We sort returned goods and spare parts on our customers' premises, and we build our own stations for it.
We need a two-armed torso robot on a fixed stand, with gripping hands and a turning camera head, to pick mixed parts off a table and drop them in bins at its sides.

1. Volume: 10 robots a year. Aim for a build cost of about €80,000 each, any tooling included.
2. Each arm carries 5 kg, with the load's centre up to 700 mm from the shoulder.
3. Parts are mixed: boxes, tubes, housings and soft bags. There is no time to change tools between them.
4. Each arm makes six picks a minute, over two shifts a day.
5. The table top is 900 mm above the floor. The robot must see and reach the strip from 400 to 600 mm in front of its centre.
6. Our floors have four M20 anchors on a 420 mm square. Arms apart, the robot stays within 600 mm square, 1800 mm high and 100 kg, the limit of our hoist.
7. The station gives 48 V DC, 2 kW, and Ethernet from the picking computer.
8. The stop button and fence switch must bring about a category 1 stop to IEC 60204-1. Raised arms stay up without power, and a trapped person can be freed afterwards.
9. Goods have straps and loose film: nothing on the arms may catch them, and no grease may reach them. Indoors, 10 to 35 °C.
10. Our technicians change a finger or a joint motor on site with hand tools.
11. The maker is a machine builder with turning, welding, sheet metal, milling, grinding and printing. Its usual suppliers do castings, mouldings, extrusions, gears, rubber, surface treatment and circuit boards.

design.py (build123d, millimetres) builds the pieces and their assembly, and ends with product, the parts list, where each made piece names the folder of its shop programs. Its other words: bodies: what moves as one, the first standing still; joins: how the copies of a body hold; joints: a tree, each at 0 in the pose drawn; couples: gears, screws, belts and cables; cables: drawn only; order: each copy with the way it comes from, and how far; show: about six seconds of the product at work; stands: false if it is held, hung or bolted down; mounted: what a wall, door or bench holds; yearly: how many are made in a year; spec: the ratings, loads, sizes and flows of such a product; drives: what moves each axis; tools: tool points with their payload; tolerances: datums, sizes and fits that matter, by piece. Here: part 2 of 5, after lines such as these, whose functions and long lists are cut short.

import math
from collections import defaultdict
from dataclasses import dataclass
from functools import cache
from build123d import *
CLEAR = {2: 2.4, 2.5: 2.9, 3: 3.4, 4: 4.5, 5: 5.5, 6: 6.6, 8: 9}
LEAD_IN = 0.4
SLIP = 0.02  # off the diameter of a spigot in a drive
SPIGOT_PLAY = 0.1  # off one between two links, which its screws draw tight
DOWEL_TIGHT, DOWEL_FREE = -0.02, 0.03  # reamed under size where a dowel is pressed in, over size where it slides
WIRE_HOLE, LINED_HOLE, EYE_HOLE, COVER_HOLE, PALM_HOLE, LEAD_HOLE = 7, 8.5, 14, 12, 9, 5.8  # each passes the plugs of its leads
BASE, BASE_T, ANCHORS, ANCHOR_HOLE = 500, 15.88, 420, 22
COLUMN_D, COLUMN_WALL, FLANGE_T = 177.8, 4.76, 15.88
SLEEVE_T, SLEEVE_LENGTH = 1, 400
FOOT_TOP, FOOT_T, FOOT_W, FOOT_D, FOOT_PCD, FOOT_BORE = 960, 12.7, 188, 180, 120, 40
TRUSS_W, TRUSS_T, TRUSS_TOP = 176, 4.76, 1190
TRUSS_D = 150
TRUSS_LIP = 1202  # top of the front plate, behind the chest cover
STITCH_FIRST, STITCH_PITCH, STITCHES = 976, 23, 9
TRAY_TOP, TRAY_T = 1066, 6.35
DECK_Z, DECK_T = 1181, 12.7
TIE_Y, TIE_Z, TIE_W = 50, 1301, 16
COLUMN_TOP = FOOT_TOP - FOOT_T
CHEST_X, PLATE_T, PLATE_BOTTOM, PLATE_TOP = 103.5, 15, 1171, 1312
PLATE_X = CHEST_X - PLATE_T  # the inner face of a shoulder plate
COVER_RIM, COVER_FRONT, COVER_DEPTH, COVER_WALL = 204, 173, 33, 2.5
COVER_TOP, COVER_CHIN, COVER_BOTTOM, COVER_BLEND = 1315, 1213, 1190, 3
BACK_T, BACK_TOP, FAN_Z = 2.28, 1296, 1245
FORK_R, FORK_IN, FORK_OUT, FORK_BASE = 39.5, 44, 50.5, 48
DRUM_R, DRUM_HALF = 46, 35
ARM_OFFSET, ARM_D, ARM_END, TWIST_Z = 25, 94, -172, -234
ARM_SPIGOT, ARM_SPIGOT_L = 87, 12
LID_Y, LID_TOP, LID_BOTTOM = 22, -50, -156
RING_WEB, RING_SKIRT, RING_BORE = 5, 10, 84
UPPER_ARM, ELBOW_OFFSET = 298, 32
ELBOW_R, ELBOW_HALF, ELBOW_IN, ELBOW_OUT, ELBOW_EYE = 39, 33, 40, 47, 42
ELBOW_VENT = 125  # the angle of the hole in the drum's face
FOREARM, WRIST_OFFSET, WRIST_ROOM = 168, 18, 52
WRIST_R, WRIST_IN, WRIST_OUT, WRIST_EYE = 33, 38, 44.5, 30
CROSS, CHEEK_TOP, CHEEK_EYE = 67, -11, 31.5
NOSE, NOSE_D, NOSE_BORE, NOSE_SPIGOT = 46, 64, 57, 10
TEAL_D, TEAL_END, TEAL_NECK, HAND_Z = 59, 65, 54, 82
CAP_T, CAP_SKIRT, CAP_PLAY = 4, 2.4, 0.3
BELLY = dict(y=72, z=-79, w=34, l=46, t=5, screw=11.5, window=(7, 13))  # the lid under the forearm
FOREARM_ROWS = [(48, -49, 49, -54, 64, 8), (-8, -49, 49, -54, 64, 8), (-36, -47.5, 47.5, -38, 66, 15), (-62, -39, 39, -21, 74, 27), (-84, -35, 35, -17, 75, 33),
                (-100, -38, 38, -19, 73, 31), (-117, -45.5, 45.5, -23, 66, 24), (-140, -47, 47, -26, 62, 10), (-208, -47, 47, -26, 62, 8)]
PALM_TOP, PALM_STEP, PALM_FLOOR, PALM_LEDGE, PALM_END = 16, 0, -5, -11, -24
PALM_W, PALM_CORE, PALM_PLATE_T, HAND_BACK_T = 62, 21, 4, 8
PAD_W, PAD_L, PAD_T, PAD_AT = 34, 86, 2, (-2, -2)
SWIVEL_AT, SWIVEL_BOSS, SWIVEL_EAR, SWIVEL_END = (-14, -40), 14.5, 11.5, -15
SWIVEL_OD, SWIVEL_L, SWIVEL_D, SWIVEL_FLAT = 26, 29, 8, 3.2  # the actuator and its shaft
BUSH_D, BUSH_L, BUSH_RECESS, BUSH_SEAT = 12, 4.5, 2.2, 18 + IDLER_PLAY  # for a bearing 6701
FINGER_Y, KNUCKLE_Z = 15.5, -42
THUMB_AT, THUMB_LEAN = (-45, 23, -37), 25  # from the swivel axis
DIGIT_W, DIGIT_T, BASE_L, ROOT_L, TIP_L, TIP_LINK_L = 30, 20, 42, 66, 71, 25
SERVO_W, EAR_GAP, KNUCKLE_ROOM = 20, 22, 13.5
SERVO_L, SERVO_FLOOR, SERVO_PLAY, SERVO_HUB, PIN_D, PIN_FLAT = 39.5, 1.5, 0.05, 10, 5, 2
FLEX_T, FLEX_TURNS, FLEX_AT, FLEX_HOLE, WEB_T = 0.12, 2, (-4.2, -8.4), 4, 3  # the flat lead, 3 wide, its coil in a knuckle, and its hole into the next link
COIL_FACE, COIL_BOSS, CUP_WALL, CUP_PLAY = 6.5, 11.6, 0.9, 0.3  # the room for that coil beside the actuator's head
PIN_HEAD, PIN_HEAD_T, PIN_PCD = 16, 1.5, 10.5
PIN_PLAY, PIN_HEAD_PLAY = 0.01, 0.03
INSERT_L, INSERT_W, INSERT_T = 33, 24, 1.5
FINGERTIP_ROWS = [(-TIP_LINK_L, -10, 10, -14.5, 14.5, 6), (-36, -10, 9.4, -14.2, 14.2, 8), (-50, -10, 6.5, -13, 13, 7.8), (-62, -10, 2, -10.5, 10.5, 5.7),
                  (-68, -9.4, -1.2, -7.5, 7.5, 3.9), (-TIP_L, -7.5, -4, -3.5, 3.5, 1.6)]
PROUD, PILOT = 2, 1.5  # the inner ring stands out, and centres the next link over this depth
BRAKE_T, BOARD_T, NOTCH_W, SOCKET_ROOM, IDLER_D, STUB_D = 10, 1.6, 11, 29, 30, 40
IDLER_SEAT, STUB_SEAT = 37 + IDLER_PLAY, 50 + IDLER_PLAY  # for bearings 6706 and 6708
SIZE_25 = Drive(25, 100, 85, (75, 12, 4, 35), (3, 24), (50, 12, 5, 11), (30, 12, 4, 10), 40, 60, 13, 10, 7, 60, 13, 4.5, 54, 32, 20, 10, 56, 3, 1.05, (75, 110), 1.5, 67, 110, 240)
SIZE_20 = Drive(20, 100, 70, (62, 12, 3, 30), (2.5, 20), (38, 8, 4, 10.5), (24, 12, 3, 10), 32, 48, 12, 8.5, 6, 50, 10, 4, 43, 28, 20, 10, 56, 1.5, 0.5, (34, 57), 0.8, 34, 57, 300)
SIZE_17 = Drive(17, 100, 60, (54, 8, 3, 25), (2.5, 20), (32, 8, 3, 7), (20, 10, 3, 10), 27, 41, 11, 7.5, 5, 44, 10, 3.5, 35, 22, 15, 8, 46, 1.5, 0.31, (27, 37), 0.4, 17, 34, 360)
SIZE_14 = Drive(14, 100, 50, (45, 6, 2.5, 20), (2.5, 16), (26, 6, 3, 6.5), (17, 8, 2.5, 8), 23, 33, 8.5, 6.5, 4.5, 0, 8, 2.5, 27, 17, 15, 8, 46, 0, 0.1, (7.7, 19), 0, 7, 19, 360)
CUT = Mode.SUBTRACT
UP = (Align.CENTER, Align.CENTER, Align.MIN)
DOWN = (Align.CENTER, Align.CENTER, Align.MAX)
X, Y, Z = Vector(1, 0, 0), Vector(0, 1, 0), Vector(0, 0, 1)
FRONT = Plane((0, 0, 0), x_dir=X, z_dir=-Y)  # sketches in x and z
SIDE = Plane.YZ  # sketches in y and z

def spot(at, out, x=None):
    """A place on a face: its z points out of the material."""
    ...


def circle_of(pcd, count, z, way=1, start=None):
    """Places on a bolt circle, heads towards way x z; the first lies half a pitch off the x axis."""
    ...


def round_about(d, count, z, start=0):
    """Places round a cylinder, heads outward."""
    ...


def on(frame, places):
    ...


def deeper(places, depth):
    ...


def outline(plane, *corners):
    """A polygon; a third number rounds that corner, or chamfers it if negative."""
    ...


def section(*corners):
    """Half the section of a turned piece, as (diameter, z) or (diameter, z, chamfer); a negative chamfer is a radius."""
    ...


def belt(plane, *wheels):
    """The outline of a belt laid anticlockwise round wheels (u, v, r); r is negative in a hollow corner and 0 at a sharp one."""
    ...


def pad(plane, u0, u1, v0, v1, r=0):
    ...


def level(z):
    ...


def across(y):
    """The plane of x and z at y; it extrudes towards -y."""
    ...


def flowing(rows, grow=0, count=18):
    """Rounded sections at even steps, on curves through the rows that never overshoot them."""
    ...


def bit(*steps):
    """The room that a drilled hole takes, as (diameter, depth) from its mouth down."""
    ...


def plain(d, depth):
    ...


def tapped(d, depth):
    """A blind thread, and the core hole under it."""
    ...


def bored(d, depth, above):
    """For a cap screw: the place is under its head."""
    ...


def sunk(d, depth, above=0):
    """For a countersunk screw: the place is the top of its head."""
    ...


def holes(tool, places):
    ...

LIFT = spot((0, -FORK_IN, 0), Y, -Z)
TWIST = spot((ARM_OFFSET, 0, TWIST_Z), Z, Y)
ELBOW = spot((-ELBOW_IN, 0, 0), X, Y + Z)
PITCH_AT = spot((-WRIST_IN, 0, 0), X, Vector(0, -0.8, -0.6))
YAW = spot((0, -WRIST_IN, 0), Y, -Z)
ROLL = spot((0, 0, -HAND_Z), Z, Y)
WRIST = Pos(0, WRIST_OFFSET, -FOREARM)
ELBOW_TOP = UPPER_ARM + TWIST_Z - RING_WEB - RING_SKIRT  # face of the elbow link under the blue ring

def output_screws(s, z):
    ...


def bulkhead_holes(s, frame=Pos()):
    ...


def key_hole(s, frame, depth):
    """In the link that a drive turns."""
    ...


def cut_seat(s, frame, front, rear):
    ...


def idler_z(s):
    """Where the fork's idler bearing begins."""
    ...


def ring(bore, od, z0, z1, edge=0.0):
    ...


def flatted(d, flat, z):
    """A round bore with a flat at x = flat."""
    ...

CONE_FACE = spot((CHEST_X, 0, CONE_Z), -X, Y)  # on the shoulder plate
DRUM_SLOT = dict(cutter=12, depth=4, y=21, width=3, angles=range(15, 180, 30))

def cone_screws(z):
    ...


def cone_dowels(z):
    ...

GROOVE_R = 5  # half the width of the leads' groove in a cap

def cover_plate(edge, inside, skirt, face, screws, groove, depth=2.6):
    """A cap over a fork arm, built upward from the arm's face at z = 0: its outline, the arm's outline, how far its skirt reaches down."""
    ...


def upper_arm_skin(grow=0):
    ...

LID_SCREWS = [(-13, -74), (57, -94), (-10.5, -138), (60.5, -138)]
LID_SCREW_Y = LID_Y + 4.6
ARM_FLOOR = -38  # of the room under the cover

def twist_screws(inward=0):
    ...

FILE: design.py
def make_upper_arm():
    s, x = SIZE_25, ARM_OFFSET
    with BuildPart() as arm:
        add(upper_arm_skin())
        with BuildSketch(FRONT):
            Circle(DRUM_R)
            split(bisect_by=Plane.XZ, keep=Keep.BOTTOM)
        extrude(amount=DRUM_HALF, both=True)
        cut_seat(s, LIFT, FORK_IN - DRUM_HALF, FORK_IN + DRUM_HALF)
        extrude(pad(across(LID_Y), -60, 100, LID_BOTTOM, LID_TOP), -40, mode=CUT)  # seat of the cover
        holes(bit((ARM_SPIGOT + 2 * LEAD_IN, 0), (ARM_SPIGOT, LEAD_IN), (ARM_SPIGOT, ARM_SPIGOT_L + 0.5)), [spot((x, 0, ARM_END), -Z)])
        with BuildSketch(level(ARM_END)) as room:
            with Locations((x, 0)):
                Circle(43)
                with Locations((42, 16), (-42, 16)):
                    Circle(10, mode=CUT)  # lugs for the cover's screws
            fillet(room.vertices().filter_by(lambda v: v.Y > 1), 7)
        extrude(amount=56, mode=CUT)
        extrude(pad(across(LID_Y), -8, 50, -126, LID_TOP - 1, 9), LID_Y + 26, mode=CUT)
        extrude(pad(across(LID_Y), 5, 38, -126, LID_TOP - 12, 9), LID_Y - ARM_FLOOR, mode=CUT)
        extrude(pad(across(LID_Y - 4), -7.5, 7.5, LID_TOP - 14, -34, 7), -30, mode=CUT)  # way for the leads
        holes(tapped(3, 6.5), [spot((u, LID_Y, v), Y) for u, v in LID_SCREWS])
        holes(sunk(3, 4, 0.5), on(TWIST, twist_screws()))
        holes(plain(2, 24), [spot((68, 4 * row - 2 + 2 * (k % 2), -57 - 2.8 * k), X) for k in range(12) for row in range(5)])  # vents
        for angle in DRUM_SLOT["angles"]:
            u, v = polar(DRUM_R - DRUM_SLOT["depth"] + DRUM_SLOT["cutter"] / 2, angle)
            holes(plain(DRUM_SLOT["cutter"], DRUM_SLOT["width"]), [spot((u, DRUM_SLOT["y"] + DRUM_SLOT["width"], v), Y)])
    return arm.part


def make_upper_arm_cover():
    with BuildPart() as cover:
        add(upper_arm_skin())
        extrude(pad(across(LID_Y), -60, 100, LID_BOTTOM + CAP_PLAY, LID_TOP - CAP_PLAY), -40, mode=Mode.INTERSECT)
        with BuildPart(mode=CUT):
            add(upper_arm_skin(-2.5))
            holes(plain(11, 30), [spot((u, LID_Y + 25, v), Y) for u, v in LID_SCREWS])
        holes(bored(3, 6, 20), [spot((u, LID_SCREW_Y, v), Y) for u, v in LID_SCREWS])
    return cover.part


TWIST_NOTCH = dict(count=12, cutter=9.525, r=48.5, depth=3.5)


def make_twist_housing():
    s, front, end = SIZE_20, PROUD + 0.5, ARM_END - TWIST_Z
    with BuildPart() as housing:
        revolve(section((ARM_D - 6, front), (ARM_D, front, LEAD_IN), (ARM_D, end, 0.2), (ARM_SPIGOT - SPIGOT_PLAY, end), (ARM_SPIGOT - SPIGOT_PLAY, end + ARM_SPIGOT_L, LEAD_IN), (ARM_SPIGOT - 9, end + ARM_SPIGOT_L, LEAD_IN),
                        (ARM_SPIGOT - 9, end - 3), (ARM_D - 6, end - 3), (ARM_D - 6, s.motor_z + 4), (s.od, s.motor_z + 4, LEAD_IN), (s.od, s.spline_z), (s.teeth_d + 2, s.spline_z), (s.teeth_d + 2, s.bearing),
                        (s.od, s.bearing), (s.od, s.bearing - 3, LEAD_IN), (ARM_D - 6, s.bearing - 3)), Axis.Z)
        bulkhead_holes(s)
        holes(plain(3, 6), twist_screws(3))
        with Locations((0, 0, front)):
            with PolarLocations(TWIST_NOTCH["r"] - 2.5, TWIST_NOTCH["count"]):
                Cylinder(TWIST_NOTCH["cutter"] / 2 + 0.5, TWIST_NOTCH["depth"], align=UP, mode=CUT)
        for row in range(3):  # vents, in eight clusters
            for k in range(3 - row % 2):
                holes(plain(1.5, 4), round_about(ARM_D + 0.2, 8, s.motor_z + 7 + 3.5 * row, 22.5 + 5 * (k - 1 + row % 2 / 2)))
        holes(plain(2.5, 4), [at for z in (7, 24) for at in round_about(ARM_D + 0.2, 1, s.motor_z + z)])
    return housing.part


RING_FLUTES = dict(count=8, cutter=9.525, depth=1, length=12)


def ring_screws(inward=0):
    return round_about(ARM_D - 0.6 - 2 * inward, 8, -RING_WEB - RING_SKIRT / 2, 22.5)


def make_blue_ring():
    s, end = SIZE_20, -RING_WEB - RING_SKIRT
    with BuildPart() as piece:
        revolve(section((EYE_HOLE, 0), (s.race, 0), (s.race, PILOT, 0.3), (ARM_D, PILOT, 1), (ARM_D, end, LEAD_IN), (RING_BORE, end, LEAD_IN), (RING_BORE, -RING_WEB), (EYE_HOLE, -RING_WEB, 0.5)), Axis.Z)
        holes(plain(CLEAR[4], RING_WEB), output_screws(s, -RING_WEB))
        key_hole(s, Pos(), RING_WEB)
        holes(sunk(3, 6, 0.5), ring_screws())
        with Locations((0, 0, PILOT)):
            with PolarLocations(ARM_D / 2 - RING_FLUTES["depth"] + (r := RING_FLUTES["cutter"] / 2 + 2), RING_FLUTES["count"]):
                Cylinder(r, RING_FLUTES["length"], align=DOWN, mode=CUT)
    return piece.part


RING_ON_ELBOW = Pos(-ARM_OFFSET, ELBOW_OFFSET, UPPER_ARM) * TWIST


def make_elbow_link():
    s, y, top, flange = SIZE_20, ELBOW_OFFSET, ELBOW_TOP, ELBOW_TOP - 3
    with BuildPart() as link:
        extrude(belt(SIDE, (0, 0, ELBOW_R), (y + 41, flange - 6, 6), (y + 47, top + 12, 0), (-22, top + 12, 0), (-17.5, 40.5, -5)), ELBOW_HALF, both=True)
        extrude(pad(level(flange), -50, 50, y - 45, y + 50), 16)
        with BuildPart(mode=Mode.INTERSECT):
            extrude(belt(level(-50), (0, y, 45), (-50, y - 8, 0), (-50, -50, 0), (50, -50, 0), (50, y - 8, 0)), 50 + flange - 5)
            with Locations((0, y, 0)):
                add(Solid.revolve(section((0, flange - 5), (90, flange - 5), (90, top), (RING_BORE - SPIGOT_PLAY, top), (RING_BORE - SPIGOT_PLAY, top + RING_SKIRT - 0.5, LEAD_IN), (0, top + RING_SKIRT - 0.5)).face(), 360, Axis.Z))
        cut_seat(s, ELBOW, ELBOW_IN - ELBOW_HALF, ELBOW_IN + ELBOW_HALF)
        holes(plain(72, RING_SKIRT - 0.5), [Pos(0, y, top + RING_SKIRT - 0.5)])
        extrude(pad(level(top), -22, 22, y - 2, y + 26, 7), 22 - top, mode=CUT)
        extrude(pad(level(top), 15, 29, y - 16, y + 10, 5), 18 - top, mode=CUT)  # way for the leads
        holes(plain(3, 7), on(RING_ON_ELBOW, ring_screws(4.5)))
        holes(plain(2.5, 5), [spot((0, *polar(ELBOW_R + 0.1, ELBOW_VENT)), (0, *polar(1, ELBOW_VENT)))])
    return link.part


@cache
def forearm_skin(grow=0):
    with BuildPart() as skin:
        loft(flowing(FOREARM_ROWS, grow, 30))
    return skin.part


def forearm_side(grow=0):
    wrist, web = (WRIST_OFFSET, -FOREARM), WRIST_ROOM - FOREARM
    return belt(SIDE, (0, 0, ELBOW_EYE + grow), (-61, -73, -40 + grow), (-16, web + 2, 8 + grow), (*wrist, WRIST_EYE + grow), (52, web + 2, 8 + grow), (56, -94, 20 + grow), (50, -64, 26 + grow))


# The joint of the two halves, and the way for the leads through them
FOREARM_SCREWS = [(12, -54), (48, -43), (-8, -106), (48, -106)]
FOREARM_DOWELS = [(29, -44), (18, -111)]
FOREARM_WIRES = [(26, -58), (WRIST_OFFSET, -99)]
FOREARM_MOUTHS = [spot((x, *p), -X) for x, p in zip((-41, -38.5), FOREARM_WIRES)]
FOREARM_SEAT = 12  # of the screws' heads, from the split
FOREARM_FLOOR = 26  # of the room in each half
FOREARM_COUPLER = spot((Vector(-FOREARM_FLOOR, *FOREARM_WIRES[0]) + Vector(-FOREARM_FLOOR, *FOREARM_WIRES[1])) / 2, X, Vector(0, *FOREARM_WIRES[1]) - Vector(0, *FOREARM_WIRES[0]))
RIBS = dict(cutter=20, width=3, depth=2.5, xs=(3, 9.5, 16, 22.5, 29), ends=((-6, -44), (-17, -63)))


def elbow_guard_screws():
    return [polar(31, angle) for angle in (30, 150, 270)]


def wrist_guard_screws():
    return [polar(26, 67.5), polar(26, -112.5), polar(26, -67.5), polar(26, 112.5)]


def rib_line():
    """Where the middle of the slitting saw runs."""
    a, b = (Vector(*p) for p in RIBS["ends"])
    out = Vector((b - a).Y, -(b - a).X).normalized() * (RIBS["cutter"] / 2 - RIBS["depth"])
    return [(p + out) for p in (a, b)]


def belly_screws(y):
    return [spot((way * BELLY["screw"], y, BELLY["z"]), Y) for way in (-1, 1)]


def make_forearm_lid():
    with BuildPart() as lid:
        extrude(pad(across(BELLY["y"]), -BELLY["w"] / 2, BELLY["w"] / 2, BELLY["z"] - BELLY["l"] / 2, BELLY["z"] + BELLY["l"] / 2, 6), -BELLY["t"])
        chamfer(lid.edges().group_by(Axis.Y)[-1], 1.5)
        holes(sunk(3, BELLY["t"], 0.5), belly_screws(BELLY["y"] + BELLY["t"] - 0.4))
    return lid.part


def forearm_half(way):
    """The driven half lies at -x, the idler half at +x."""
    wrist_y, web = WRIST_OFFSET, WRIST_ROOM - FOREARM
    face = lambda x: SIDE.offset(way * x)
    at = lambda x, points, out=1: [spot((way * x, u, v), X * way * out) for u, v in points]
    with BuildPart() as half:
        extrude(forearm_side(), way * ELBOW_OUT)
        add(forearm_skin(), mode=Mode.INTERSECT)
        extrude(pad(face(WRIST_OUT), -60, 80, -220, -90), way * 10, mode=CUT)
        extrude(outline(SIDE, (80, -33), (80, 60), (-60, 60), (-60, -78.5), (-26, -78.5), (-4.3, -41), (12, -41, 20), (30, -33, 20)), way * ELBOW_IN, mode=CUT)  # room for the elbow drum
        extrude(pad(SIDE, -60, 80, -220, web), way * WRIST_IN, mode=CUT)
        extrude(outline(SIDE, (-5, -63, 7), (-9, -97, 7), (4, -100, 7), (8, -106, 7), (28, -106, 7), (32, -100, 7), (65, -97, 7), (66, -64, 12), (54, -51, 12), (22, -50, 7), (17, -62, 7)), way * 16, mode=CUT)
        extrude(outline(SIDE, (2, -63, 7), (2, -99, 7), (56, -97, 7), (56, -64, 12), (46, -52, 12), (22, -52, 7), (17, -63, 7)), way * FOREARM_FLOOR, mode=CUT)
        extrude(pad(SIDE, BELLY["y"], 90, -130, -30), way * ELBOW_OUT, mode=CUT)  # seat of the lid
        extrude(pad(SIDE, 55, 90, BELLY["z"] - BELLY["window"][1], BELLY["z"] + BELLY["window"][1]), way * BELLY["window"][0], mode=CUT)
        holes(plain(3, 8), [belly_screws(BELLY["y"])[way > 0]])
        for x in RIBS["xs"]:
            a, b = rib_line()
            extrude(belt(face(x), (a.X, a.Y, RIBS["cutter"] / 2), (b.X, b.Y, RIBS["cutter"] / 2)), way * RIBS["width"], mode=CUT)
        holes(plain(4 + (DOWEL_TIGHT if way < 0 else DOWEL_FREE), 6.5), at(0, FOREARM_DOWELS, -1))
        holes(plain(3, 7), at(ELBOW_OUT, elbow_guard_screws()) + at(WRIST_OUT, [(wrist_y + u, v - FOREARM) for u, v in wrist_guard_screws()]))
        for s, frame, inner, outer in ((SIZE_20, ELBOW, ELBOW_IN, ELBOW_OUT), (SIZE_17, WRIST * PITCH_AT, WRIST_IN, WRIST_OUT)):
            if way < 0:
                driven_eye(s, frame, outer - inner)
            else:
                idler_eye(s, frame, outer - inner)
        if way < 0:
            holes(tapped(5, 10), at(0, FOREARM_SCREWS, -1))
            holes(plain(LINED_HOLE, 40), at(55, FOREARM_WIRES))
        else:
            holes(bored(5, FOREARM_SEAT, 50), at(FOREARM_SEAT, FOREARM_SCREWS))
    return half.part


def eye_mouth(frame, thickness):
    return frame * spot((0, 0, -thickness), -Z)


def driven_eye(s, frame, thickness):
    """Pilot ring, screw circle, dowel and way for the leads in the fork arm that a drive turns."""
    add(frame * Solid.revolve(section((s.race, 0), (s.race + 6, 0), (s.race + 6, PILOT), (s.race, PILOT, 0.3)).face(), 360, Axis.Z))
    holes(sunk(s.output[2], thickness), on(frame, output_screws(s, -thickness)))
    key_hole(s, frame, thickness)
    holes(bit((EYE_HOLE + 2, 0), (EYE_HOLE, 1), (EYE_HOLE, thickness)), [eye_mouth(frame, thickness)])


def idler_eye(s, frame, thickness):
    """Seat of the 6706 bearing in the other arm."""
    holes(bit((IDLER_SEAT + 2 * LEAD_IN, 0), (IDLER_SEAT, LEAD_IN), (IDLER_SEAT, 5.3), (35, 5.3), (35, thickness)), [frame * spot((0, 0, idler_z(s) - 1), -Z)])


def make_forearm_driven_half():
    return forearm_half(-1)


def make_forearm_idler_half():
    return forearm_half(1)


def forearm_guard(way, edge, inner, outer, screws, groove):
    with BuildPart() as guard:
        extrude(edge, way * (outer + CAP_T))
        fillet(guard.edges().group_by(Axis.X)[-1 if way > 0 else 0], 3.5)
        extrude(pad(SIDE, -80, 90, -230, 70), way * (inner - 9), mode=CUT)
        add(forearm_skin(CAP_T + 0.6), mode=Mode.INTERSECT)
        with BuildPart(mode=CUT):
            extrude(forearm_side(CAP_PLAY), way * outer)
            add(forearm_skin(2 * CAP_PLAY), mode=Mode.INTERSECT)
        extrude(pad(SIDE, -80, 90, -52, 70), way * (inner + 0.5), mode=CUT)
        extrude(pad(SIDE, -80, 90, -230, WRIST_ROOM - FOREARM + 4), way * (inner + 0.5), mode=CUT)
        with BuildPart(mode=CUT):
            extrude(groove, way * (outer + 2.6))
            add(forearm_skin(2.9), mode=Mode.INTERSECT)
        holes(sunk(3, CAP_T, 1), [spot((way * (outer + CAP_T - 0.6), u, v), X * way) for u, v in screws])
    return guard.part


def elbow_guard(way):
    edge = belt(SIDE, (0, 0, ELBOW_EYE + CAP_PLAY + CAP_SKIRT), (-32, -76, -36), (24, -58, 15), (36, -30, 14))
    return forearm_guard(way, edge, ELBOW_IN, ELBOW_OUT, elbow_guard_screws(), belt(SIDE, (0, 0, 9), (*FOREARM_WIRES[0], GROOVE_R)))


def make_driven_elbow_guard():
    return elbow_guard(-1)


def make_idler_elbow_guard():
    return elbow_guard(1)


def make_wrist_guard():
    """Alike to both sides of its middle, so that it fits either arm of the fork."""
    y, z = WRIST_OFFSET, -FOREARM
    edge = belt(SIDE, (y, z, WRIST_EYE + CAP_PLAY + CAP_SKIRT), (y + 18, z + 40, 14), (y, z + 65, 11), (y - 18, z + 40, 14))
    with BuildPart() as guard:
        add(forearm_guard(-1, edge, WRIST_IN, WRIST_OUT, [(y + u, z + v) for u, v in wrist_guard_screws()], belt(SIDE, (y, z, 9), (*FOREARM_WIRES[1], GROOVE_R))))
        split(bisect_by=across(y), keep=Keep.BOTTOM)
        mirror(about=across(y))
    return guard.part


# Under the cheek caps
CHEEK_SCREWS = [(-25, -27), (25, -27), (-9, -18), (9, -18)]
CHEEK_DOWELS = [(-23, -17), (0, -27.5)]
CHEEK_WIRES = (23.5, -17)


def cheek_places(way, y, points):
    return [spot((u, way * y, v), Y * way) for u, v in points]


def make_wrist_cross():
    s, low = SIZE_17, 1 - CROSS / 2
    with BuildPart() as cross:
        extrude(belt(SIDE, (0, 0, WRIST_R), (-38.2, -6, -5), (-WRIST_IN, CHEEK_TOP, 0), (-WRIST_IN, low, 0), (WRIST_IN, low, 0), (WRIST_IN, CHEEK_TOP, 0), (38.2, -6, -5)), WRIST_R, both=True)
        cut_seat(s, PITCH_AT, WRIST_IN - WRIST_R, WRIST_IN + WRIST_R)
        for way in (1, -1):
            holes(tapped(4, 7), cheek_places(way, WRIST_IN, CHEEK_SCREWS))
            holes(plain(3 + DOWEL_TIGHT, 5.5), cheek_places(way, WRIST_IN, CHEEK_DOWELS))
        holes(plain(WIRE_HOLE, 20), cheek_places(-1, WRIST_IN, [CHEEK_WIRES]))
    return cross.part


def cheek_outline(plane, grow=0):
    return belt(plane, (0, -CROSS, CHEEK_EYE + grow), (WRIST_R - 5.5, CHEEK_TOP - 4, 4 + grow), (5.5 - WRIST_R, CHEEK_TOP - 4, 4 + grow))


def cheek_cap_screws():
    return [(u, v - CROSS) for u, v in wrist_guard_screws()[1:3]] + [(-14, -38)]


def cheek(way):
    s, frame, thickness = SIZE_17, Pos(0, 0, -CROSS) * YAW, WRIST_OUT - WRIST_IN
    with BuildPart() as plate:
        extrude(cheek_outline(across(way * WRIST_IN)), -way * thickness)
        holes(sunk(4, thickness), cheek_places(way, WRIST_OUT, CHEEK_SCREWS))
        holes(plain(3 + DOWEL_FREE, thickness), cheek_places(way, WRIST_OUT, CHEEK_DOWELS))
        holes(plain(3, thickness), cheek_places(way, WRIST_OUT, [(-way * u, v) for u, v in cheek_cap_screws()]))
        if way < 0:
            driven_eye(s, frame, thickness)
            holes(plain(LINED_HOLE, thickness), cheek_places(way, WRIST_OUT, [CHEEK_WIRES]))
        else:
            idler_eye(s, frame, thickness)
    return plate.part


def make_driven_cheek():
    return cheek(-1)


def make_idler_cheek():
    return cheek(1)


def make_cheek_cap():
    with BuildPart() as cap:
        add(cover_plate(cheek_outline(Plane.XY, CAP_PLAY + CAP_SKIRT - 0.4), cheek_outline(Plane.XY, CAP_PLAY), WRIST_OUT - WRIST_IN - 0.5, 3.5, cheek_cap_screws(), belt(Plane.XY, (0, -CROSS, 9), (*CHEEK_WIRES, GROOVE_R))))
        with Locations((-8, CHEEK_TOP - 3, CAP_T)):
            with GridLocations(5, 0, 8, 1):
                Box(2.2, 15, 2.6, mode=CUT)  # ribs
    return cap.part


def nose_screws(inward=0):
    return round_about(NOSE_D - 1 - 2 * inward, 4, HAND_Z - NOSE + NOSE_SPIGOT / 2, 45)


WRIST_RIBS = dict(x=WRIST_R - 1.5 + RIBS["cutter"] / 2, z=-6, ys=[1.25 + 5.5 * k for k in range(4)])  # the slitting saw's middle, and its inner face


def make_wrist_housing():
    s = SIZE_17
    with BuildPart() as housing:
        extrude(belt(FRONT, (0, 0, WRIST_R), (-WRIST_R, -NOSE, 0), (WRIST_R, -NOSE, 0)), WRIST_R, both=True)
        revolve(section((0, -NOSE), (NOSE_D, -NOSE, 1), (NOSE_D, -NOSE + NOSE_SPIGOT + 1, -8), (96, -12), (96, 40), (0, 40)), Axis.Z, mode=Mode.INTERSECT)
        cut_seat(s, YAW, WRIST_IN - WRIST_R, WRIST_IN + WRIST_R)
        holes(bit((NOSE_BORE + 2 * LEAD_IN, 0), (NOSE_BORE, LEAD_IN), (NOSE_BORE, NOSE_SPIGOT + 0.5), (50, NOSE_SPIGOT + 0.5), (50, NOSE - 30.6)), [spot((0, 0, -NOSE), -Z)])
        extrude(pad(level(-NOSE), -6, 6, 12, 26.5, 3.5), NOSE - 27, mode=CUT)  # way for the leads
        holes(sunk(3, 6, 0.6), on(ROLL, nose_screws()))
        holes(plain(RIBS["cutter"], RIBS["width"]), [spot((side * WRIST_RIBS["x"], way * y, WRIST_RIBS["z"]), -Y * way) for side in (1, -1) for way in (1, -1) for y in WRIST_RIBS["ys"]])
    return housing.part


def make_teal_ring():
    s, shoulder, end = SIZE_14, HAND_Z - NOSE, HAND_Z - TEAL_END
    with BuildPart() as piece:
        revolve(section((s.od, s.bearing - 3, LEAD_IN), (TEAL_NECK, s.bearing - 3, LEAD_IN), (TEAL_NECK, end), (TEAL_D, end, 1), (TEAL_D, shoulder), (NOSE_BORE - SPIGOT_PLAY, shoulder), (NOSE_BORE - SPIGOT_PLAY, shoulder + NOSE_SPIGOT, LEAD_IN),
                        (s.od, shoulder + NOSE_SPIGOT, LEAD_IN), (s.od, s.spline_z), (s.teeth_d + 2, s.spline_z), (s.teeth_d + 2, s.bearing), (s.od, s.bearing)), Axis.Z)
        bulkhead_holes(s)
        holes(plain(3, 5), nose_screws(2.5))
    return piece.part


# ---- Gripper: six equal digits on a left and a right palm

def pin_screws(way, y):
    return [spot((u, way * y, v), Y * way) for u, v in (polar(PIN_PCD / 2, a) for a in (45, 135, 225, 315))]


def base_screws(x):
    return [spot((x, y, z), X) for y in (-12.4, 12.4) for z in (26, 35)]


def servo_screws(x):
    """Through the floor of a link, where the palm or a grip insert hides them"""
    return [spot((x, y, z), -X) for y in (-7, 7) for z in (19, 36)]


BASE_WIRES = spot((-DIGIT_T / 2, 0, 34), -X)
SERVO_FACE = SERVO_FLOOR - DIGIT_T / 2


def cut_channel(z, end):
    """The channel in which an actuator lies, with its head out over the pivot at z."""
    half = SERVO_W / 2 + SERVO_PLAY
    extrude(pad(SIDE.offset(SERVO_FACE), -half, half, z, end, 2.5), DIGIT_T, mode=CUT)
    holes(sunk(2, SERVO_FLOOR), on(Pos(0, 0, z), servo_screws(-DIGIT_T / 2)))


def cut_sides(z0, z1, depth):
    for way in (1, -1):
        extrude(pad(across(way * DIGIT_W / 2), 2 - DIGIT_T / 2, DIGIT_T / 2 - 2, z0, z1, 2.5), way * depth, mode=CUT)


def cut_ears():
    """The forked end of a link, with the seats of the pin's head and its plate."""
    extrude(pad(SIDE, -EAR_GAP / 2, EAR_GAP / 2, -KNUCKLE_ROOM, 20, 2.5), DIGIT_T, both=True, mode=CUT)
    for way in (1, -1):
        holes(bit((PIN_HEAD, 0), (PIN_HEAD, PIN_HEAD_T), (PIN_D + 0.1, PIN_HEAD_T), (PIN_D + 0.1, 5)), [spot((0, way * DIGIT_W / 2, 0), Y * way)])
        holes(plain(2, 5), pin_screws(way, DIGIT_W / 2))


def make_digit_base():
    r = DIGIT_T / 2
    with BuildPart() as base:
        extrude(pad(FRONT, -r, r, KNUCKLE_ROOM, BASE_L), DIGIT_W / 2, both=True)
        cut_channel(0, SERVO_L + SERVO_PLAY)
        cut_sides(KNUCKLE_ROOM + 2, BASE_L - 2, 0.6)
        holes(plain(CLEAR[2], DIGIT_T), base_screws(r))
        holes(plain(LEAD_HOLE, SERVO_FLOOR), [BASE_WIRES])
    return base.part


def make_root_link():
    """Its channel runs on behind the actuator, and holds the plug of the flat lead."""
    r, end = DIGIT_T / 2, KNUCKLE_ROOM - ROOT_L
    with BuildPart() as link:
        extrude(belt(FRONT, (0, 0, r), (-r, end, 0), (r, end, 0)), DIGIT_W / 2, both=True)
        cut_ears()
        cut_channel(-ROOT_L, -KNUCKLE_ROOM - WEB_T)
        cut_sides(end + 2, -KNUCKLE_ROOM, 1.5)
        holes(plain(FLEX_HOLE, WEB_T + 8), [Pos(*FLEX_AT, 3 - KNUCKLE_ROOM)])
    return link.part


TIP_SCREW = spot((0, DIGIT_W / 2, 5.5 - TIP_LINK_L), Y)
TIP_SOCKET, TIP_SOCKET_L = 12, 9.5


def make_tip_link():
    r = DIGIT_T / 2
    with BuildPart() as link:
        extrude(belt(FRONT, (0, 0, r), (-r, -TIP_LINK_L, 0), (r, -TIP_LINK_L, 0)), DIGIT_W / 2, both=True)
        cut_ears()
        holes(plain(TIP_SOCKET, TIP_SOCKET_L), [spot((0, 0, -TIP_LINK_L), -Z)])
        holes(plain(FLEX_HOLE, TIP_LINK_L), [spot((*FLEX_AT, -TIP_LINK_L), -Z)])
        holes(bored(2.5, 9, 4), deeper([TIP_SCREW], 3))
        holes(plain(2.5, DIGIT_W), [TIP_SCREW])
    return link.part


def pin_head(stock=0):
    d = PIN_HEAD - PIN_HEAD_PLAY + 2 * stock
    with BuildPart() as head:
        revolve(section((0, 0), (d, 0, 0.2 + stock), (d, PIN_HEAD_T), (0, PIN_HEAD_T)), Axis.Z)
        holes(sunk(2, PIN_HEAD_T), circle_of(PIN_PCD, 4, PIN_HEAD_T))
    return head.part


PIN_L, PIN_ROUND_L = DIGIT_W - PIN_HEAD_T, 2.3


def make_digit_pin(stock=0):
    """Takes the actuator's torque by its flat and gives it to the link by its head; hardened, and ground with this stock."""
    d = PIN_D - PIN_PLAY + 2 * stock
    with BuildPart() as pin:
        add(pin_head(stock))
        revolve(section((0, 0), (0, -PIN_L), (d, -PIN_L, 0.3 + stock), (d, 0)), Axis.Z)
        extrude(pad(level(-PIN_L), PIN_FLAT + stock, 4, -4, 4), PIN_L - PIN_ROUND_L, mode=CUT)
    return pin.part


def make_pin_plate():
    with BuildPart() as plate:
        add(pin_head())
        extrude(flatted(PIN_D + SLIP, PIN_FLAT + SLIP, 0), PIN_HEAD_T, mode=CUT)
    return plate.part


@cache
def make_digit_actuator():
    """A flat servo, about its hollow output: motor, steel spur gears, encoder and driver in one case, whose round head is the knuckle."""
    r = DIGIT_T / 2
    with BuildPart() as case:
        extrude(pad(SIDE.offset(SERVO_FACE), -SERVO_W / 2, SERVO_W / 2, 0, SERVO_L, 2.5), r - SERVO_FACE)
        extrude(pad(FRONT, SERVO_FACE, r, 0, 3), SERVO_W / 2, both=True)
        Cylinder(r, SERVO_W, rotation=(90, 0, 0))
        with BuildSketch(across(-COIL_FACE)):  # the head is set back round a boss, for the coil of the lead that goes on to the next link
            Circle(r + CUP_PLAY)
            with Locations((0, 7)):
                Rectangle(DIGIT_W, DIGIT_T, align=(Align.CENTER, Align.MAX))
            Circle(COIL_BOSS / 2, mode=CUT)
        extrude(amount=SERVO_W, mode=CUT)
        holes(plain(DIGIT_T, CUP_PLAY), [spot((0, -SERVO_W / 2, 0), -Y)])
        holes(plain(SERVO_HUB + 0.06, SERVO_W), [spot((0, SERVO_W / 2, 0), Y)])
        holes(plain(2, 5), servo_screws(SERVO_FACE))
    return case.part


@cache
def make_digit_actuator_output():
    with BuildPart() as sleeve:
        Cylinder(SERVO_HUB / 2, EAR_GAP - 0.1)
        extrude(flatted(PIN_D + 0.01, PIN_FLAT + 0.01, 0), EAR_GAP / 2, both=True, mode=CUT)
    return sleeve.part


def make_knuckle_cup():
    """Turns with the actuator's output and shuts the coil in; its tail leads the flat lead to the hole in the link"""
    r, (x, y), back, rim, end = DIGIT_T / 2, FLEX_AT, 0.15 - EAR_GAP / 2, -COIL_FACE - CUP_PLAY, CUP_PLAY - KNUCKLE_ROOM
    with BuildPart() as cup:
        extrude(pad(across(back), x - 0.6 - CUP_WALL, x + 0.6 + CUP_WALL, end, 0), back - (y + FLEX_HOLE / 2 + CUP_WALL))
        holes(plain(DIGIT_T + 2 * CUP_PLAY, -rim), [spot((0, 0, 0), Y)])
        with BuildSketch(across(back)):
            Circle(r)
        extrude(amount=back - rim)
        holes(bit((DIGIT_T - 2 * CUP_WALL, 0), (DIGIT_T - 2 * CUP_WALL, -back - CUP_WALL), (SERVO_HUB + 0.15, -back - CUP_WALL), (SERVO_HUB + 0.15, EAR_GAP)), [spot((0, 0, 0), Y)])
        extrude(outline(SIDE.offset(x), (back + CUP_WALL, -6), (back + CUP_WALL, end + 2), (back - 1, end + 2), (back - 1, end - 1), (y + FLEX_HOLE / 2, end - 1), (y + FLEX_HOLE / 2, -6)), 0.6, both=True, mode=CUT)
        extrude(pad(SIDE, back, 0, end, DIGIT_T, 2.5), DIGIT_T, both=True, mode=Mode.INTERSECT)
    return cup.part


SENSOR = dict(w=12, z0=-30, z1=-56, t=0.4, x=-7.8)


@cache
def fingertip_room():
    with BuildPart() as room:
        loft(flowing(FINGERTIP_ROWS[:4] + [(-66.5, -9.8, 0, -8.5, 8.5, 4.5)], -2.2, 10))
    return room.part


def make_fingertip_core():
    with BuildPart() as core:
        add(fingertip_room())
        with Locations((0, 0, -TIP_LINK_L)):
            Cylinder(TIP_SOCKET / 2 - 0.15, TIP_SOCKET_L - 0.5, align=UP)
        extrude(pad(SIDE.offset(SENSOR["x"] + SENSOR["t"]), -SENSOR["w"] / 2 - 0.2, SENSOR["w"] / 2 + 0.2, SENSOR["z1"] - 0.2, SENSOR["z0"] + 0.2), -3, mode=CUT)
        extrude(pad(SIDE.offset(FLEX_AT[0]), FLEX_AT[1] - FLEX_HOLE / 2, FLEX_HOLE / 2, SENSOR["z0"] - 5, -TIP_LINK_L), 0.8, both=True, mode=CUT)  # way for the flat lead
        extrude(pad(SIDE.offset(FLEX_AT[0]), -FLEX_HOLE / 2, FLEX_HOLE / 2, SENSOR["z0"] - 5, SENSOR["z0"] - 1), -6, mode=CUT)  # and room for its plug behind the sensor
        holes(plain(2.6, DIGIT_W), [TIP_SCREW])
    return core.part


@cache
def make_tactile_sensor():
    with BuildPart() as film:
        extrude(pad(SIDE.offset(SENSOR["x"]), -SENSOR["w"] / 2, SENSOR["w"] / 2, SENSOR["z1"], SENSOR["z0"], 2), SENSOR["t"])
    return film.part


@cache
def fingertip_skin():
    with BuildPart() as skin:
        loft(flowing(FINGERTIP_ROWS, 0, 14))
    return skin.part


def make_fingertip_pad():
    with BuildPart() as tip:
        add(fingertip_skin())
        add(fingertip_room(), mode=CUT)
    return tip.part


def make_grip_insert():
    with BuildPart() as insert:
        extrude(pad(Plane.XY, -INSERT_L / 2, INSERT_L / 2, -INSERT_W / 2, INSERT_W / 2, 3), INSERT_T)
    return insert.part


PALM_CAMERAS = [(7, -20), (7, 14)]
PALM_SCREWS = [(6, -28.2), (-10, 28.2), (7, 28.2)]
HAND_BOARD = dict(x0=-16.5, x1=15.5, y=25, screws=[(-12, -22), (10.5, -22), (-12, 22), (10.5, 22)], hole=8)
BACK_SCREWS = [(-18, 7), (18, 7)]

THUMB_WIRES = (-14, -8)  # y and z of the hole in the palm's side
SWIVEL_WIRES = (-8, SWIVEL_END + 2.2)  # x and floor of the slot from the swivel's seat to the board
FINGER_X = PALM_CORE + DIGIT_T / 2
THUMB = Pos(*THUMB_AT) * Rot(0, THUMB_LEAN, 0) * Rot(0, 0, 180)


def finger_places():
    return [Pos(FINGER_X, way * FINGER_Y, KNUCKLE_Z) for way in (-1, 1)]


def swivel_screws(z):
    return circle_of(SWIVEL_OD - 8, 3, z, start=0)


def make_left_palm():
    s, (u, v), half, back = SIZE_14, SWIVEL_AT, PALM_W / 2, PALM_CORE + DIGIT_T
    plan = lambda z, x0, x1, r: belt(level(z), (u, v, SWIVEL_BOSS), (u + SWIVEL_BOSS + 4.8, -half - 5, -5), (x1 - 2, 2 - half, 2), (x1 - 2, half - 2, 2), (x0 + r, half - r, r), (x0 + r, -10, r))
    with BuildPart() as palm:
        extrude(plan(PALM_TOP, -30, back, 14), PALM_END - PALM_TOP)
        extrude(pad(level(PALM_STEP), PALM_CORE, 60, -60, 60), -30, mode=CUT)  # seat of the fingers
        extrude(belt(level(PALM_STEP), (-50, 50, 0), (-50, v - 6, 0), (u - SWIVEL_BOSS - 3, v - 6, 3), (u, v, -SWIVEL_BOSS), (-PALM_CORE - 7, v + 16.5, 7), (-PALM_CORE, 50, 0)), -30, mode=CUT)
        extrude(outline(level(SWIVEL_END), (-50, -15), (-50, -60), (12, -60), (12, -half), (u + 16, -half), (u + 11, v + SWIVEL_OD / 2 + 0.2, 4), (-PALM_CORE, v + SWIVEL_OD / 2 + 0.2), (-PALM_CORE, -15)), -30, mode=CUT)  # room for the thumb carrier
        holes(bit((TEAL_NECK + 2, 0), (TEAL_NECK + 1, 0.5), (TEAL_NECK + 1, PALM_TOP - PILOT), (s.race, PALM_TOP - PILOT), (s.race, PALM_TOP), (PALM_HOLE, PALM_TOP), (PALM_HOLE, 24)), [Pos(0, 0, PALM_TOP)])
        extrude(pad(level(PALM_END), HAND_BOARD["x0"] - 0.5, HAND_BOARD["x1"] + 0.5, -25.5, 25.5, 3.5), PALM_LEDGE - PALM_END, mode=CUT)
        extrude(pad(level(PALM_LEDGE), HAND_BOARD["x0"] - 0.5, HAND_BOARD["x1"] + 0.5, -18.5, 18.5, 3.5), PALM_FLOOR - PALM_LEDGE, mode=CUT)
        holes(plain(CLEAR[3], 6), circle_of(s.output[0], s.output[1], PALM_FLOOR, -1, 0))
        key_hole(s, Rot(0, 0, 90), 6)
        holes(plain(SWIVEL_OD, SWIVEL_L), [spot((u, v, SWIVEL_END), -Z)])
        holes(sunk(2.5, 3), on(Pos(u, v), swivel_screws(PALM_TOP)))
        extrude(belt(level(SWIVEL_WIRES[1]), (SWIVEL_WIRES[0], v + 6, 2.5), (SWIVEL_WIRES[0], v + 18, 2.5)), -15, mode=CUT)
        holes(tapped(2, 4), [spot((*p, PALM_LEDGE), -Z) for p in HAND_BOARD["screws"]])
        holes(tapped(2.5, 5), [spot((*p, PALM_END), -Z) for p in PALM_SCREWS])
        holes(tapped(3, 6), [spot((back, y, z), X) for y, z in BACK_SCREWS])
        for finger in finger_places():
            holes(plain(2, 6.3), on(finger, base_screws(-DIGIT_T / 2)))
            holes(plain(LEAD_HOLE, 8), [finger * BASE_WIRES * Rot(180, 0, 0)])
        holes(plain(LEAD_HOLE, 8), [spot((-PALM_CORE - 1, *THUMB_WIRES), -X)])
    return palm.part


def mirrored(piece):
    with BuildPart() as other:
        add(piece)
        mirror(about=Plane.YZ, mode=Mode.REPLACE)
    return other.part


def make_right_palm():
    return mirrored(make_left_palm())


def make_left_palm_plate():
    (u, v), x0, x1, y0, y1, seat_depth = SWIVEL_AT, -PALM_CORE, PALM_CORE - 3, -47, 43, PALM_END - CARRIER_Z + BUSH_L
    with BuildPart() as plate:
        extrude(belt(level(PALM_END), (u, v, SWIVEL_EAR), (u + SWIVEL_EAR, y0 - 5, -5), (x1 - 10, y0 + 10, 10), (x1 - 6, y1 - 6, 6), (x0 + 6, y1 - 6, 6), (x0 - 5, v + SWIVEL_EAR, -5)), -PALM_PLATE_T)
        extrude(outline(level(PALM_END), (4, -48), (20, -48), (20, -36)), -1.5, mode=CUT)  # room for the thumb carrier at the end of its swing
        holes(bit((BUSH_SEAT, 0), (BUSH_SEAT, seat_depth), (16.5, seat_depth), (16.5, PALM_PLATE_T)), [Pos(u, v, PALM_END)])
        holes(plain(5.5, PALM_PLATE_T), [Pos(*p, PALM_END) for p in PALM_CAMERAS])
        holes(sunk(2.5, PALM_PLATE_T), [spot((*p, PALM_END - PALM_PLATE_T), -Z) for p in PALM_SCREWS])
    return plate.part


def make_right_palm_plate():
    return mirrored(make_left_palm_plate())


def make_palm_pad():
    """Turned over for the other hand."""
    (u, v) = PAD_AT
    with BuildPart() as rubber:
        extrude(pad(Plane.XY, u - PAD_W / 2, u + PAD_W / 2, v - PAD_L / 2, v + PAD_L / 2, 5), PAD_T)
        holes(plain(4, PAD_T), [Pos(*p, PAD_T) for p in PALM_CAMERAS])
        holes(plain(6, PAD_T), [Pos(*p, PAD_T) for p in PALM_SCREWS])  # the plate comes off with the pad on it
    return rubber.part


@cache
def make_palm_camera():
    with BuildPart() as camera:
        Box(8.5, 8.5, 4, align=UP)
        Cylinder(2.7, PALM_PLATE_T, align=DOWN)
    return camera.part


def make_hand_board():
    b = HAND_BOARD
    with BuildPart() as board:
        extrude(pad(Plane.XY, b["x0"], b["x1"], -b["y"], b["y"], 3.5), BOARD_T)
        Hole(b["hole"] / 2)
        holes(plain(2.2, BOARD_T), [Pos(*p, BOARD_T) for p in b["screws"]])
    return board.part


def make_hand_back():
    with BuildPart() as back:
        extrude(pad(SIDE, -PALM_W / 2, PALM_W / 2, KNUCKLE_Z + 16, PALM_TOP, 5), HAND_BACK_T)
        chamfer(back.edges().group_by(Axis.X)[-1], 3.5)
        holes(sunk(3, HAND_BACK_T, 1), [spot((HAND_BACK_T - 0.6, y, z), X) for y, z in BACK_SCREWS])
        for finger in finger_places():  # room for the heads of the fingers' screws
            holes(plain(4.2, 2.3), on(Pos(-FINGER_X, 0, 0) * finger, base_screws(2.3)))
    return back.part


CARRIER_Z, CARRIER_T, CARRIER_SLAB = -23, 7.5, 7
SWIVEL_TIP = CARRIER_Z - BUSH_RECESS + 0.2 - SWIVEL_END  # the end of the actuator's shaft, from its face


def make_left_thumb_carrier():
    side = lambda x, z: ((THUMB * Pos(x, 0, z)).position.X, (THUMB * Pos(x, 0, z)).position.Z)
    face, inner, top, y = -DIGIT_T / 2, -DIGIT_T / 2 - CARRIER_SLAB, CARRIER_Z + CARRIER_T, THUMB_AT[1]
    with BuildPart() as carrier:
        extrude(outline(level(-40), (-40, y + 15), (-40, y - 15), (-26, y - 15), (-6.5, -10, 6), (10, -10, 9.9), (10, 10, 9.9), (-10, 10, 4), (-10, y + 15)), 45)
        slope = math.tan(math.radians(THUMB_LEAN))
        u, v = side(inner, 38.5)
        extrude(outline(FRONT, side(face, 38.5), side(face, 18), (side(face, 18)[0] + 5, CARRIER_Z), (12, CARRIER_Z), (12, top), (u - (v - top) * slope, top, 3), (u, v)), 50, both=True, mode=Mode.INTERSECT)
        extrude(flatted(SWIVEL_D + SLIP, SWIVEL_FLAT + SLIP, CARRIER_Z), CARRIER_T, mode=CUT)
        with Locations((0, 0, top)):
            Cylinder(SWIVEL_BOSS + 0.6, 15, align=UP, mode=CUT)  # it swings round the palm's boss
        holes(tapped(2, 5.2), on(THUMB, base_screws(face)))
        extrude(pad(level(top + 3.5), -40, 0, y - 2.5, y + 2.5), 15, mode=CUT)  # way for the thumb's lead
    return carrier.part


def make_right_thumb_carrier():
    return mirrored(make_left_thumb_carrier())


@cache
def make_swivel_actuator():
    """Its output runs in a crossed roller bearing of its own."""
    d = SWIVEL_OD - SLIP
    with BuildPart() as case:
        revolve(section((SWIVEL_D + 4.06, 0), (d, 0, 0.3), (d, SWIVEL_L, 0.5), (0, SWIVEL_L), (0, 6), (SWIVEL_D + 4.06, 6)), Axis.Z)
        holes(plain(2.5, 5), swivel_screws(SWIVEL_L))
    return case.part


@cache
def make_swivel_actuator_output():
    shoulder = CARRIER_Z + CARRIER_T - SWIVEL_END
    with BuildPart() as shaft:
        revolve(section((0, 5.9), (0, SWIVEL_TIP), (SWIVEL_D - PIN_PLAY, SWIVEL_TIP, 0.3), (SWIVEL_D - PIN_PLAY, shoulder), (SWIVEL_D + 4, shoulder), (SWIVEL_D + 4, 5.9)), Axis.Z)
        extrude(pad(level(SWIVEL_TIP), SWIVEL_FLAT, SWIVEL_D, -SWIVEL_D, SWIVEL_D), shoulder - SWIVEL_TIP, mode=CUT)
        holes(plain(3, 9), [spot((0, 0, SWIVEL_TIP), -Z)])
    return shaft.part


def swivel_bush_section():
    return section((0, 0), (0, -BUSH_L), (BUSH_D - SLIP, -BUSH_L, 0.3), (BUSH_D - SLIP, 0))


def make_swivel_bush():
    """Clamps the thumb carrier to the actuator's shoulder, and is its journal in the palm plate"""
    with BuildPart() as bush:
        revolve(swivel_bush_section(), Axis.Z)
        holes(plain(SWIVEL_D, BUSH_RECESS), [Pos()])
        holes(sunk(3, BUSH_L), [spot((0, 0, -BUSH_L), -Z)])
    return bush.part


# ---- Stand, truss and chest

def mirror_points(points):
    return [(-p[0], *p[1:]) for p in points]


def make_base_plate():
    with BuildPart() as plate:
        extrude(pad(Plane.XY, -BASE / 2, BASE / 2, -BASE / 2, BASE / 2, 25), BASE_T)
        Hole(FOOT_BORE / 2)
        with GridLocations(ANCHORS, ANCHORS, 2, 2):
            Hole(ANCHOR_HOLE / 2)  # M20 floor anchors
    return plate.part


def make_column():
    return ring(COLUMN_D - 2 * COLUMN_WALL, COLUMN_D, BASE_T, COLUMN_TOP - FLANGE_T)


def foot_screws(z):
    return circle_of(FOOT_PCD, 8, z)


def make_column_flange():
    with BuildPart() as flange:
        add(ring(FOOT_BORE, COLUMN_D, COLUMN_TOP - FLANGE_T, COLUMN_TOP))
        holes(plain(8, FLANGE_T), foot_screws(COLUMN_TOP))
    return flange.part


SLEEVE_R, SLEEVE_WRAP = COLUMN_D / 2 + 0.1, 359.5


def make_column_sleeve():
    with BuildPart() as sleeve:
        revolve(pad(SIDE, SLEEVE_R, SLEEVE_R + SLEEVE_T, COLUMN_TOP - SLEEVE_LENGTH, COLUMN_TOP), Axis.Z, SLEEVE_WRAP)
    return sleeve.part


def make_foot_plate():
    with BuildPart() as plate:
        extrude(pad(level(FOOT_TOP), -FOOT_W / 2, FOOT_W / 2, -FOOT_D / 2, FOOT_D / 2, 24), -FOOT_T)
        holes(plain(FOOT_BORE, FOOT_T), [Pos(0, 0, FOOT_TOP)])
        holes(plain(CLEAR[8], FOOT_T), foot_screws(FOOT_TOP))
    return plate.part


def stitch_notches():
    """Scallops along the edges of a truss plate, in which the stitch welds lie."""
    with BuildSketch(FRONT) as sketch:
        with Locations(*[(way * (TRUSS_W / 2 + 3.5), STITCH_FIRST + k * STITCH_PITCH) for way in (1, -1) for k in range(STITCHES)]):
            Circle(7.5)
        with Locations(*[(k * 29, FOOT_TOP - 5) for k in range(-2, 3)]):
            Circle(9)
    return sketch.sketch


TAB_X, COVER_SCREW_X, COVER_SCREW_Z = 65, 30, 1195
TRAY_SCREWS = [(y, TRAY_TOP - TRAY_T / 2) for y in (-50, 50)]
LUG_SCREWS = [(y, DECK_Z) for y in (-61, -47, 47, 61)]
LUG_DOWELS, TIE_SCREWS, REAR_SCREW_X = [(y, DECK_Z) for y in (-25, 25)], [(y, TIE_Z) for y in (-TIE_Y, TIE_Y)], (-TAB_X, -25, 25, TAB_X)
DOOR = dict(x=62, z0=1080, z1=1156, screws=[(x, z) for x in (-70, 70) for z in (1090, 1146)])  # the way to the fuses, the power board and its plugs
SOCKETS = dict(power=(32, 1030, 24), network=(-32, 1030, 20))  # x, z, diameter
RELEASE = (0, 1030, 16)  # the button that frees the arms after a stop


def truss_windows():
    upper = [(-51, 1180, 6), (0, 1103, 11), (51, 1180, 6)]
    lower = [(-54, 987, 6), (54, 987, 6), (0, 1066, 17)]
    high = [(61.5, 1092, 6), (61.5, 1167, 2.5), (12, 1092, 7)]
    low = [(61.5, 1075, 5), (14, 1075, 5), (61.5, 1002, 2.5)]
    return [upper, lower, high, mirror_points(high), low, mirror_points(low)]


def truss_face(top, windows, screws):
    """Built in x and z, from y = 0 to its thickness."""
    with BuildPart() as plate:
        extrude(pad(FRONT, -TRUSS_W / 2, TRUSS_W / 2, FOOT_TOP, top), -TRUSS_T)
        extrude(stitch_notches(), -TRUSS_T, mode=CUT)
        for window in windows:
            extrude(outline(FRONT, *window), -TRUSS_T, mode=CUT)
        holes(plain(CLEAR[5], TRUSS_T), [spot((x, 0, DECK_Z), -Y) for x in screws])
    return plate.part


def make_front_truss_plate():
    with BuildPart() as plate:
        add(truss_face(TRUSS_LIP, truss_windows(), (-TAB_X, TAB_X)))
        holes(plain(4, TRUSS_T), [spot((way * COVER_SCREW_X, 0, COVER_SCREW_Z), -Y) for way in (1, -1)])
    return plate.part


def make_rear_truss_plate():
    side = [(47, 974, 3), (70, 974, 3), (70, 1008, 3), (47, 1008, 3)]
    with BuildPart() as plate:
        add(truss_face(TRUSS_TOP, [[(-36, 970, 3), (36, 970, 3), (36, 982, 14), (0, 999, 40), (-36, 982, 14)], side, mirror_points(side)], REAR_SCREW_X))
        for x, z, d in (*SOCKETS.values(), RELEASE):
            holes(plain(d + 0.3, TRUSS_T), [spot((x, 0, z), -Y)])
        extrude(pad(FRONT, -DOOR["x"], DOOR["x"], DOOR["z0"], DOOR["z1"], 8), -TRUSS_T, mode=CUT)
        holes(plain(4, TRUSS_T), [spot((x, 0, z), -Y) for x, z in DOOR["screws"]])
    return plate.part


def make_service_door():
    with BuildPart() as door:
        extrude(pad(FRONT, -DOOR["x"] - 15, DOOR["x"] + 15, DOOR["z0"] - 8, DOOR["z1"] + 8, 6), -BACK_T)
        holes(plain(CLEAR[4], BACK_T), [spot((x, 0, z), -Y) for x, z in DOOR["screws"]])
    return door.part


def make_side_truss_plate():
    """The chest frame rests on its top edge. Its windows are"""
    half = TRUSS_D / 2 - TRUSS_T
    with BuildPart() as plate:
        extrude(pad(SIDE, -half, half, FOOT_TOP, DECK_Z - DECK_T / 2), -TRUSS_T)
        for window in ([(-52, 985, 6), (52, 985, 6), (0, 1055, 10)], [(-52, 1160, 6), (0, 1078, 10), (52, 1160, 6)]):
            extrude(outline(SIDE, *window), -TRUSS_T, mode=CUT)
        holes(plain(CLEAR[3], TRUSS_T), [spot((0, *p), X) for p in TRAY_SCREWS])
    return plate.part


WELD_PLAY = 0.2  # on each side of what goes into the welded truss; the screws draw its plates in
INSIDE_X, INSIDE_Y = TRUSS_W / 2 - TRUSS_T - WELD_PLAY, TRUSS_D / 2 - TRUSS_T - WELD_PLAY


def make_chest_frame():
    """Lies on the truss, and carries the shoulder plates on its milled ends"""
    ends = lambda points: [spot((way * PLATE_X, *p), X * way) for way in (1, -1) for p in points]
    with BuildPart() as deck:
        extrude(outline(level(DECK_Z - DECK_T / 2), (-PLATE_X, -INSIDE_Y, -2), (-52, -INSIDE_Y), (-52, -54, 7), (52, -54, 7), (52, -INSIDE_Y), (PLATE_X, -INSIDE_Y, -2), (PLATE_X, INSIDE_Y, -2), (-PLATE_X, INSIDE_Y, -2)), DECK_T)
        extrude(pad(level(DECK_Z), -62, 62, -42, 52, 14), DECK_T, both=True, mode=CUT)
        holes(tapped(6, 15), ends(LUG_SCREWS))
        holes(plain(6 + DOWEL_TIGHT, 11), ends(LUG_DOWELS))
        holes(tapped(5, 10.5), [spot((x, -INSIDE_Y, DECK_Z), -Y) for x in (-TAB_X, TAB_X)] + [spot((x, INSIDE_Y, DECK_Z), Y) for x in REAR_SCREW_X])
    return deck.part


def make_tie_bar():
    """Two join the shoulder plates above the arms, so that the chest is a closed box"""
    with BuildPart() as bar:
        Box(2 * PLATE_X, TIE_W, DECK_T)
        holes(tapped(6, 15), [spot((way * PLATE_X, 0, 0), X * way) for way in (1, -1)])
        holes(bored(3, TRAY_T, DECK_T - TRAY_T), on(Pos(0, TIE_Y, -TIE_Z), unit_heads("Contactor")))
    return bar.part


def make_frame_tab():
    with BuildPart() as tab:
        extrude(belt(Plane.XY, (0, 0, 7), (7, 8.5, 0), (-7, 8.5, 0)), TRUSS_T)
        Hole(CLEAR[5] / 2)
    return tab.part


BRIDGE_SCREWS = [(CHEST_X - PLATE_T / 2, y) for y in (-13, 13)]
TOP_SCREW = (CHEST_X - PLATE_T / 2, 66)
SPARE_SCREWS = [(y, 1222) for y in (-69, 69)]  # they shut the threads that take a transport strap
BACK_PANEL_SCREWS = [(CHEST_X - PLATE_T / 2, z) for z in (1202, 1284)]


def make_shoulder_plate():
    """Alike at front and back, so that one plate serves both sides."""
    half = TRUSS_D / 2
    with BuildPart() as plate:
        extrude(outline(SIDE.offset(PLATE_X), (-half, PLATE_BOTTOM, 4), (half, PLATE_BOTTOM, 4), (half, PLATE_TOP), (-half, PLATE_TOP)), PLATE_T)
        holes(plain(89, PLATE_T), [CONE_FACE * Pos(0, 0, PLATE_T)])
        holes(bored(5, 9, 9), on(CONE_FACE, cone_screws(9)))
        holes(plain(4 + DOWEL_FREE, PLATE_T), on(CONE_FACE, cone_dowels(PLATE_T)))
        holes(bored(6, PLATE_T, 4), [spot((CHEST_X - 3, *p), X) for p in LUG_SCREWS + TIE_SCREWS])
        holes(plain(6 + DOWEL_FREE, PLATE_T), [spot((CHEST_X, *p), X) for p in LUG_DOWELS])
        holes(tapped(4, 9.5), [spot((CHEST_X, *p), X) for p in SPARE_SCREWS])
        holes(tapped(5, 10), [Pos(*p, PLATE_TOP) for p in BRIDGE_SCREWS])
        holes(tapped(4, 9), [Pos(TOP_SCREW[0], way * TOP_SCREW[1], PLATE_TOP) for way in (1, -1)])
        holes(tapped(4, 9), [spot((x, way * half, z), Y * way) for way in (1, -1) for x, z in BACK_PANEL_SCREWS])
    return plate.part


def make_chest_cover():
    rim, front, w = -TRUSS_D / 2, -TRUSS_D / 2 - COVER_DEPTH, COVER_WALL
    with BuildPart() as cover:
        loft([pad(across(rim), -COVER_RIM / 2, COVER_RIM / 2, COVER_BOTTOM, COVER_TOP), pad(across(front), -COVER_FRONT / 2, COVER_FRONT / 2, COVER_CHIN, COVER_TOP)], ruled=True)
        fillet(cover.edges().filter_by(lambda edge: edge.center().Y < rim - 1 and edge.center().Z < COVER_TOP - 1), COVER_BLEND)
        for depth in (10, 20, COVER_DEPTH - w):  # hollowed in steps
            f = depth / COVER_DEPTH
            x, z = (COVER_RIM + f * (COVER_FRONT - COVER_RIM)) / 2 - w, max(COVER_BOTTOM + f * (COVER_CHIN - COVER_BOTTOM) + w, COVER_SCREW_Z + 7)
            extrude(pad(across(rim), -x, x, z, PLATE_TOP, 7), depth, mode=CUT)
        for way in (1, -1):
            x0, x1 = sorted((way * PLATE_X, way * COVER_RIM / 2))
            extrude(pad(across(rim), x0, x1, PLATE_TOP, COVER_TOP), -16)
        holes(sunk(4, 3), [Pos(way * TOP_SCREW[0], -TOP_SCREW[1], COVER_TOP) for way in (1, -1)])
        holes(bored(4, 4, 20), [spot((way * COVER_SCREW_X, rim - 4, COVER_SCREW_Z), -Y) for way in (1, -1)])
    return cover.part


def fan_screws(size):
    return [(u * size, v * size) for u in (-0.5, 0.5) for v in (-0.5, 0.5)]


def make_chest_back():
    """Built in x and z"""
    with BuildPart() as panel:
        extrude(pad(FRONT, -CHEST_X, CHEST_X, TRUSS_TOP + 1, BACK_TOP, 4), -BACK_T)
        for k in range(-3, 4):
            half = math.sqrt(28 ** 2 - (7.5 * k) ** 2) - 2.5
            extrude(belt(FRONT, (-half, FAN_Z + 7.5 * k, 2.5), (half, FAN_Z + 7.5 * k, 2.5)), -BACK_T, mode=CUT)
        holes(plain(CLEAR[4], BACK_T), [spot((x, 0, z), -Y) for x, z in BACK_PANEL_SCREWS + mirror_points(BACK_PANEL_SCREWS) + [(u, FAN_Z + v) for u, v in fan_screws(50)]])
    return panel.part


@cache
def make_fan(size, depth, holes_at, thread):
    with BuildPart() as fan:
        extrude(pad(Plane.XY, -size / 2, size / 2, -size / 2, size / 2, 4), depth)
        Hole(size / 2 - 1.5)
        Cylinder(size / 4.5, depth, align=UP)
        with PolarLocations(size / 2.9, 7):
            with Locations((0, 0, depth / 2)):
                Box(size / 3.6, size / 5, 1, rotation=(30, 0, 0))
        holes(plain(thread, depth), [Pos(*p, depth) for p in fan_screws(holes_at)])
    return fan.part


# The units: the middle of each copy's mounting face, size, grams. The contactors hang under the front tie bar, and the switch under the tray
UNITS = {"Contactor": ([spot((x, -TIE_Y, TIE_Z - DECK_T / 2), -Z) for x in (27.5, -27.5)], (54, 58, 40), 190), "Controller": ([Pos(0, -36, TRAY_TOP)], (150, 42, 90), 620),
         "Converter": ([Pos(62, -1, TRAY_TOP)], (40, 26, 60), 150), "Network switch": ([spot((0, -22, TRAY_TOP - TRAY_T), -Z)], (81, 65, 18), 120)}
RAIL_AT = Pos(-8, -1, TRAY_TOP)
RAIL = dict(w=35, h=7.5, trough=27, t=1, length=27, screws=(-8, 8))  # top hat rail EN 60715
RELAY = dict(w=22.5, h=98, depth=120, foot=3.5, face=66, step=30)  # it lies on its back, with its face in the opening of the chest frame
POWER_BOARD = dict(at=(-10, 41), size=(120, 50), inset=4, lift=8)
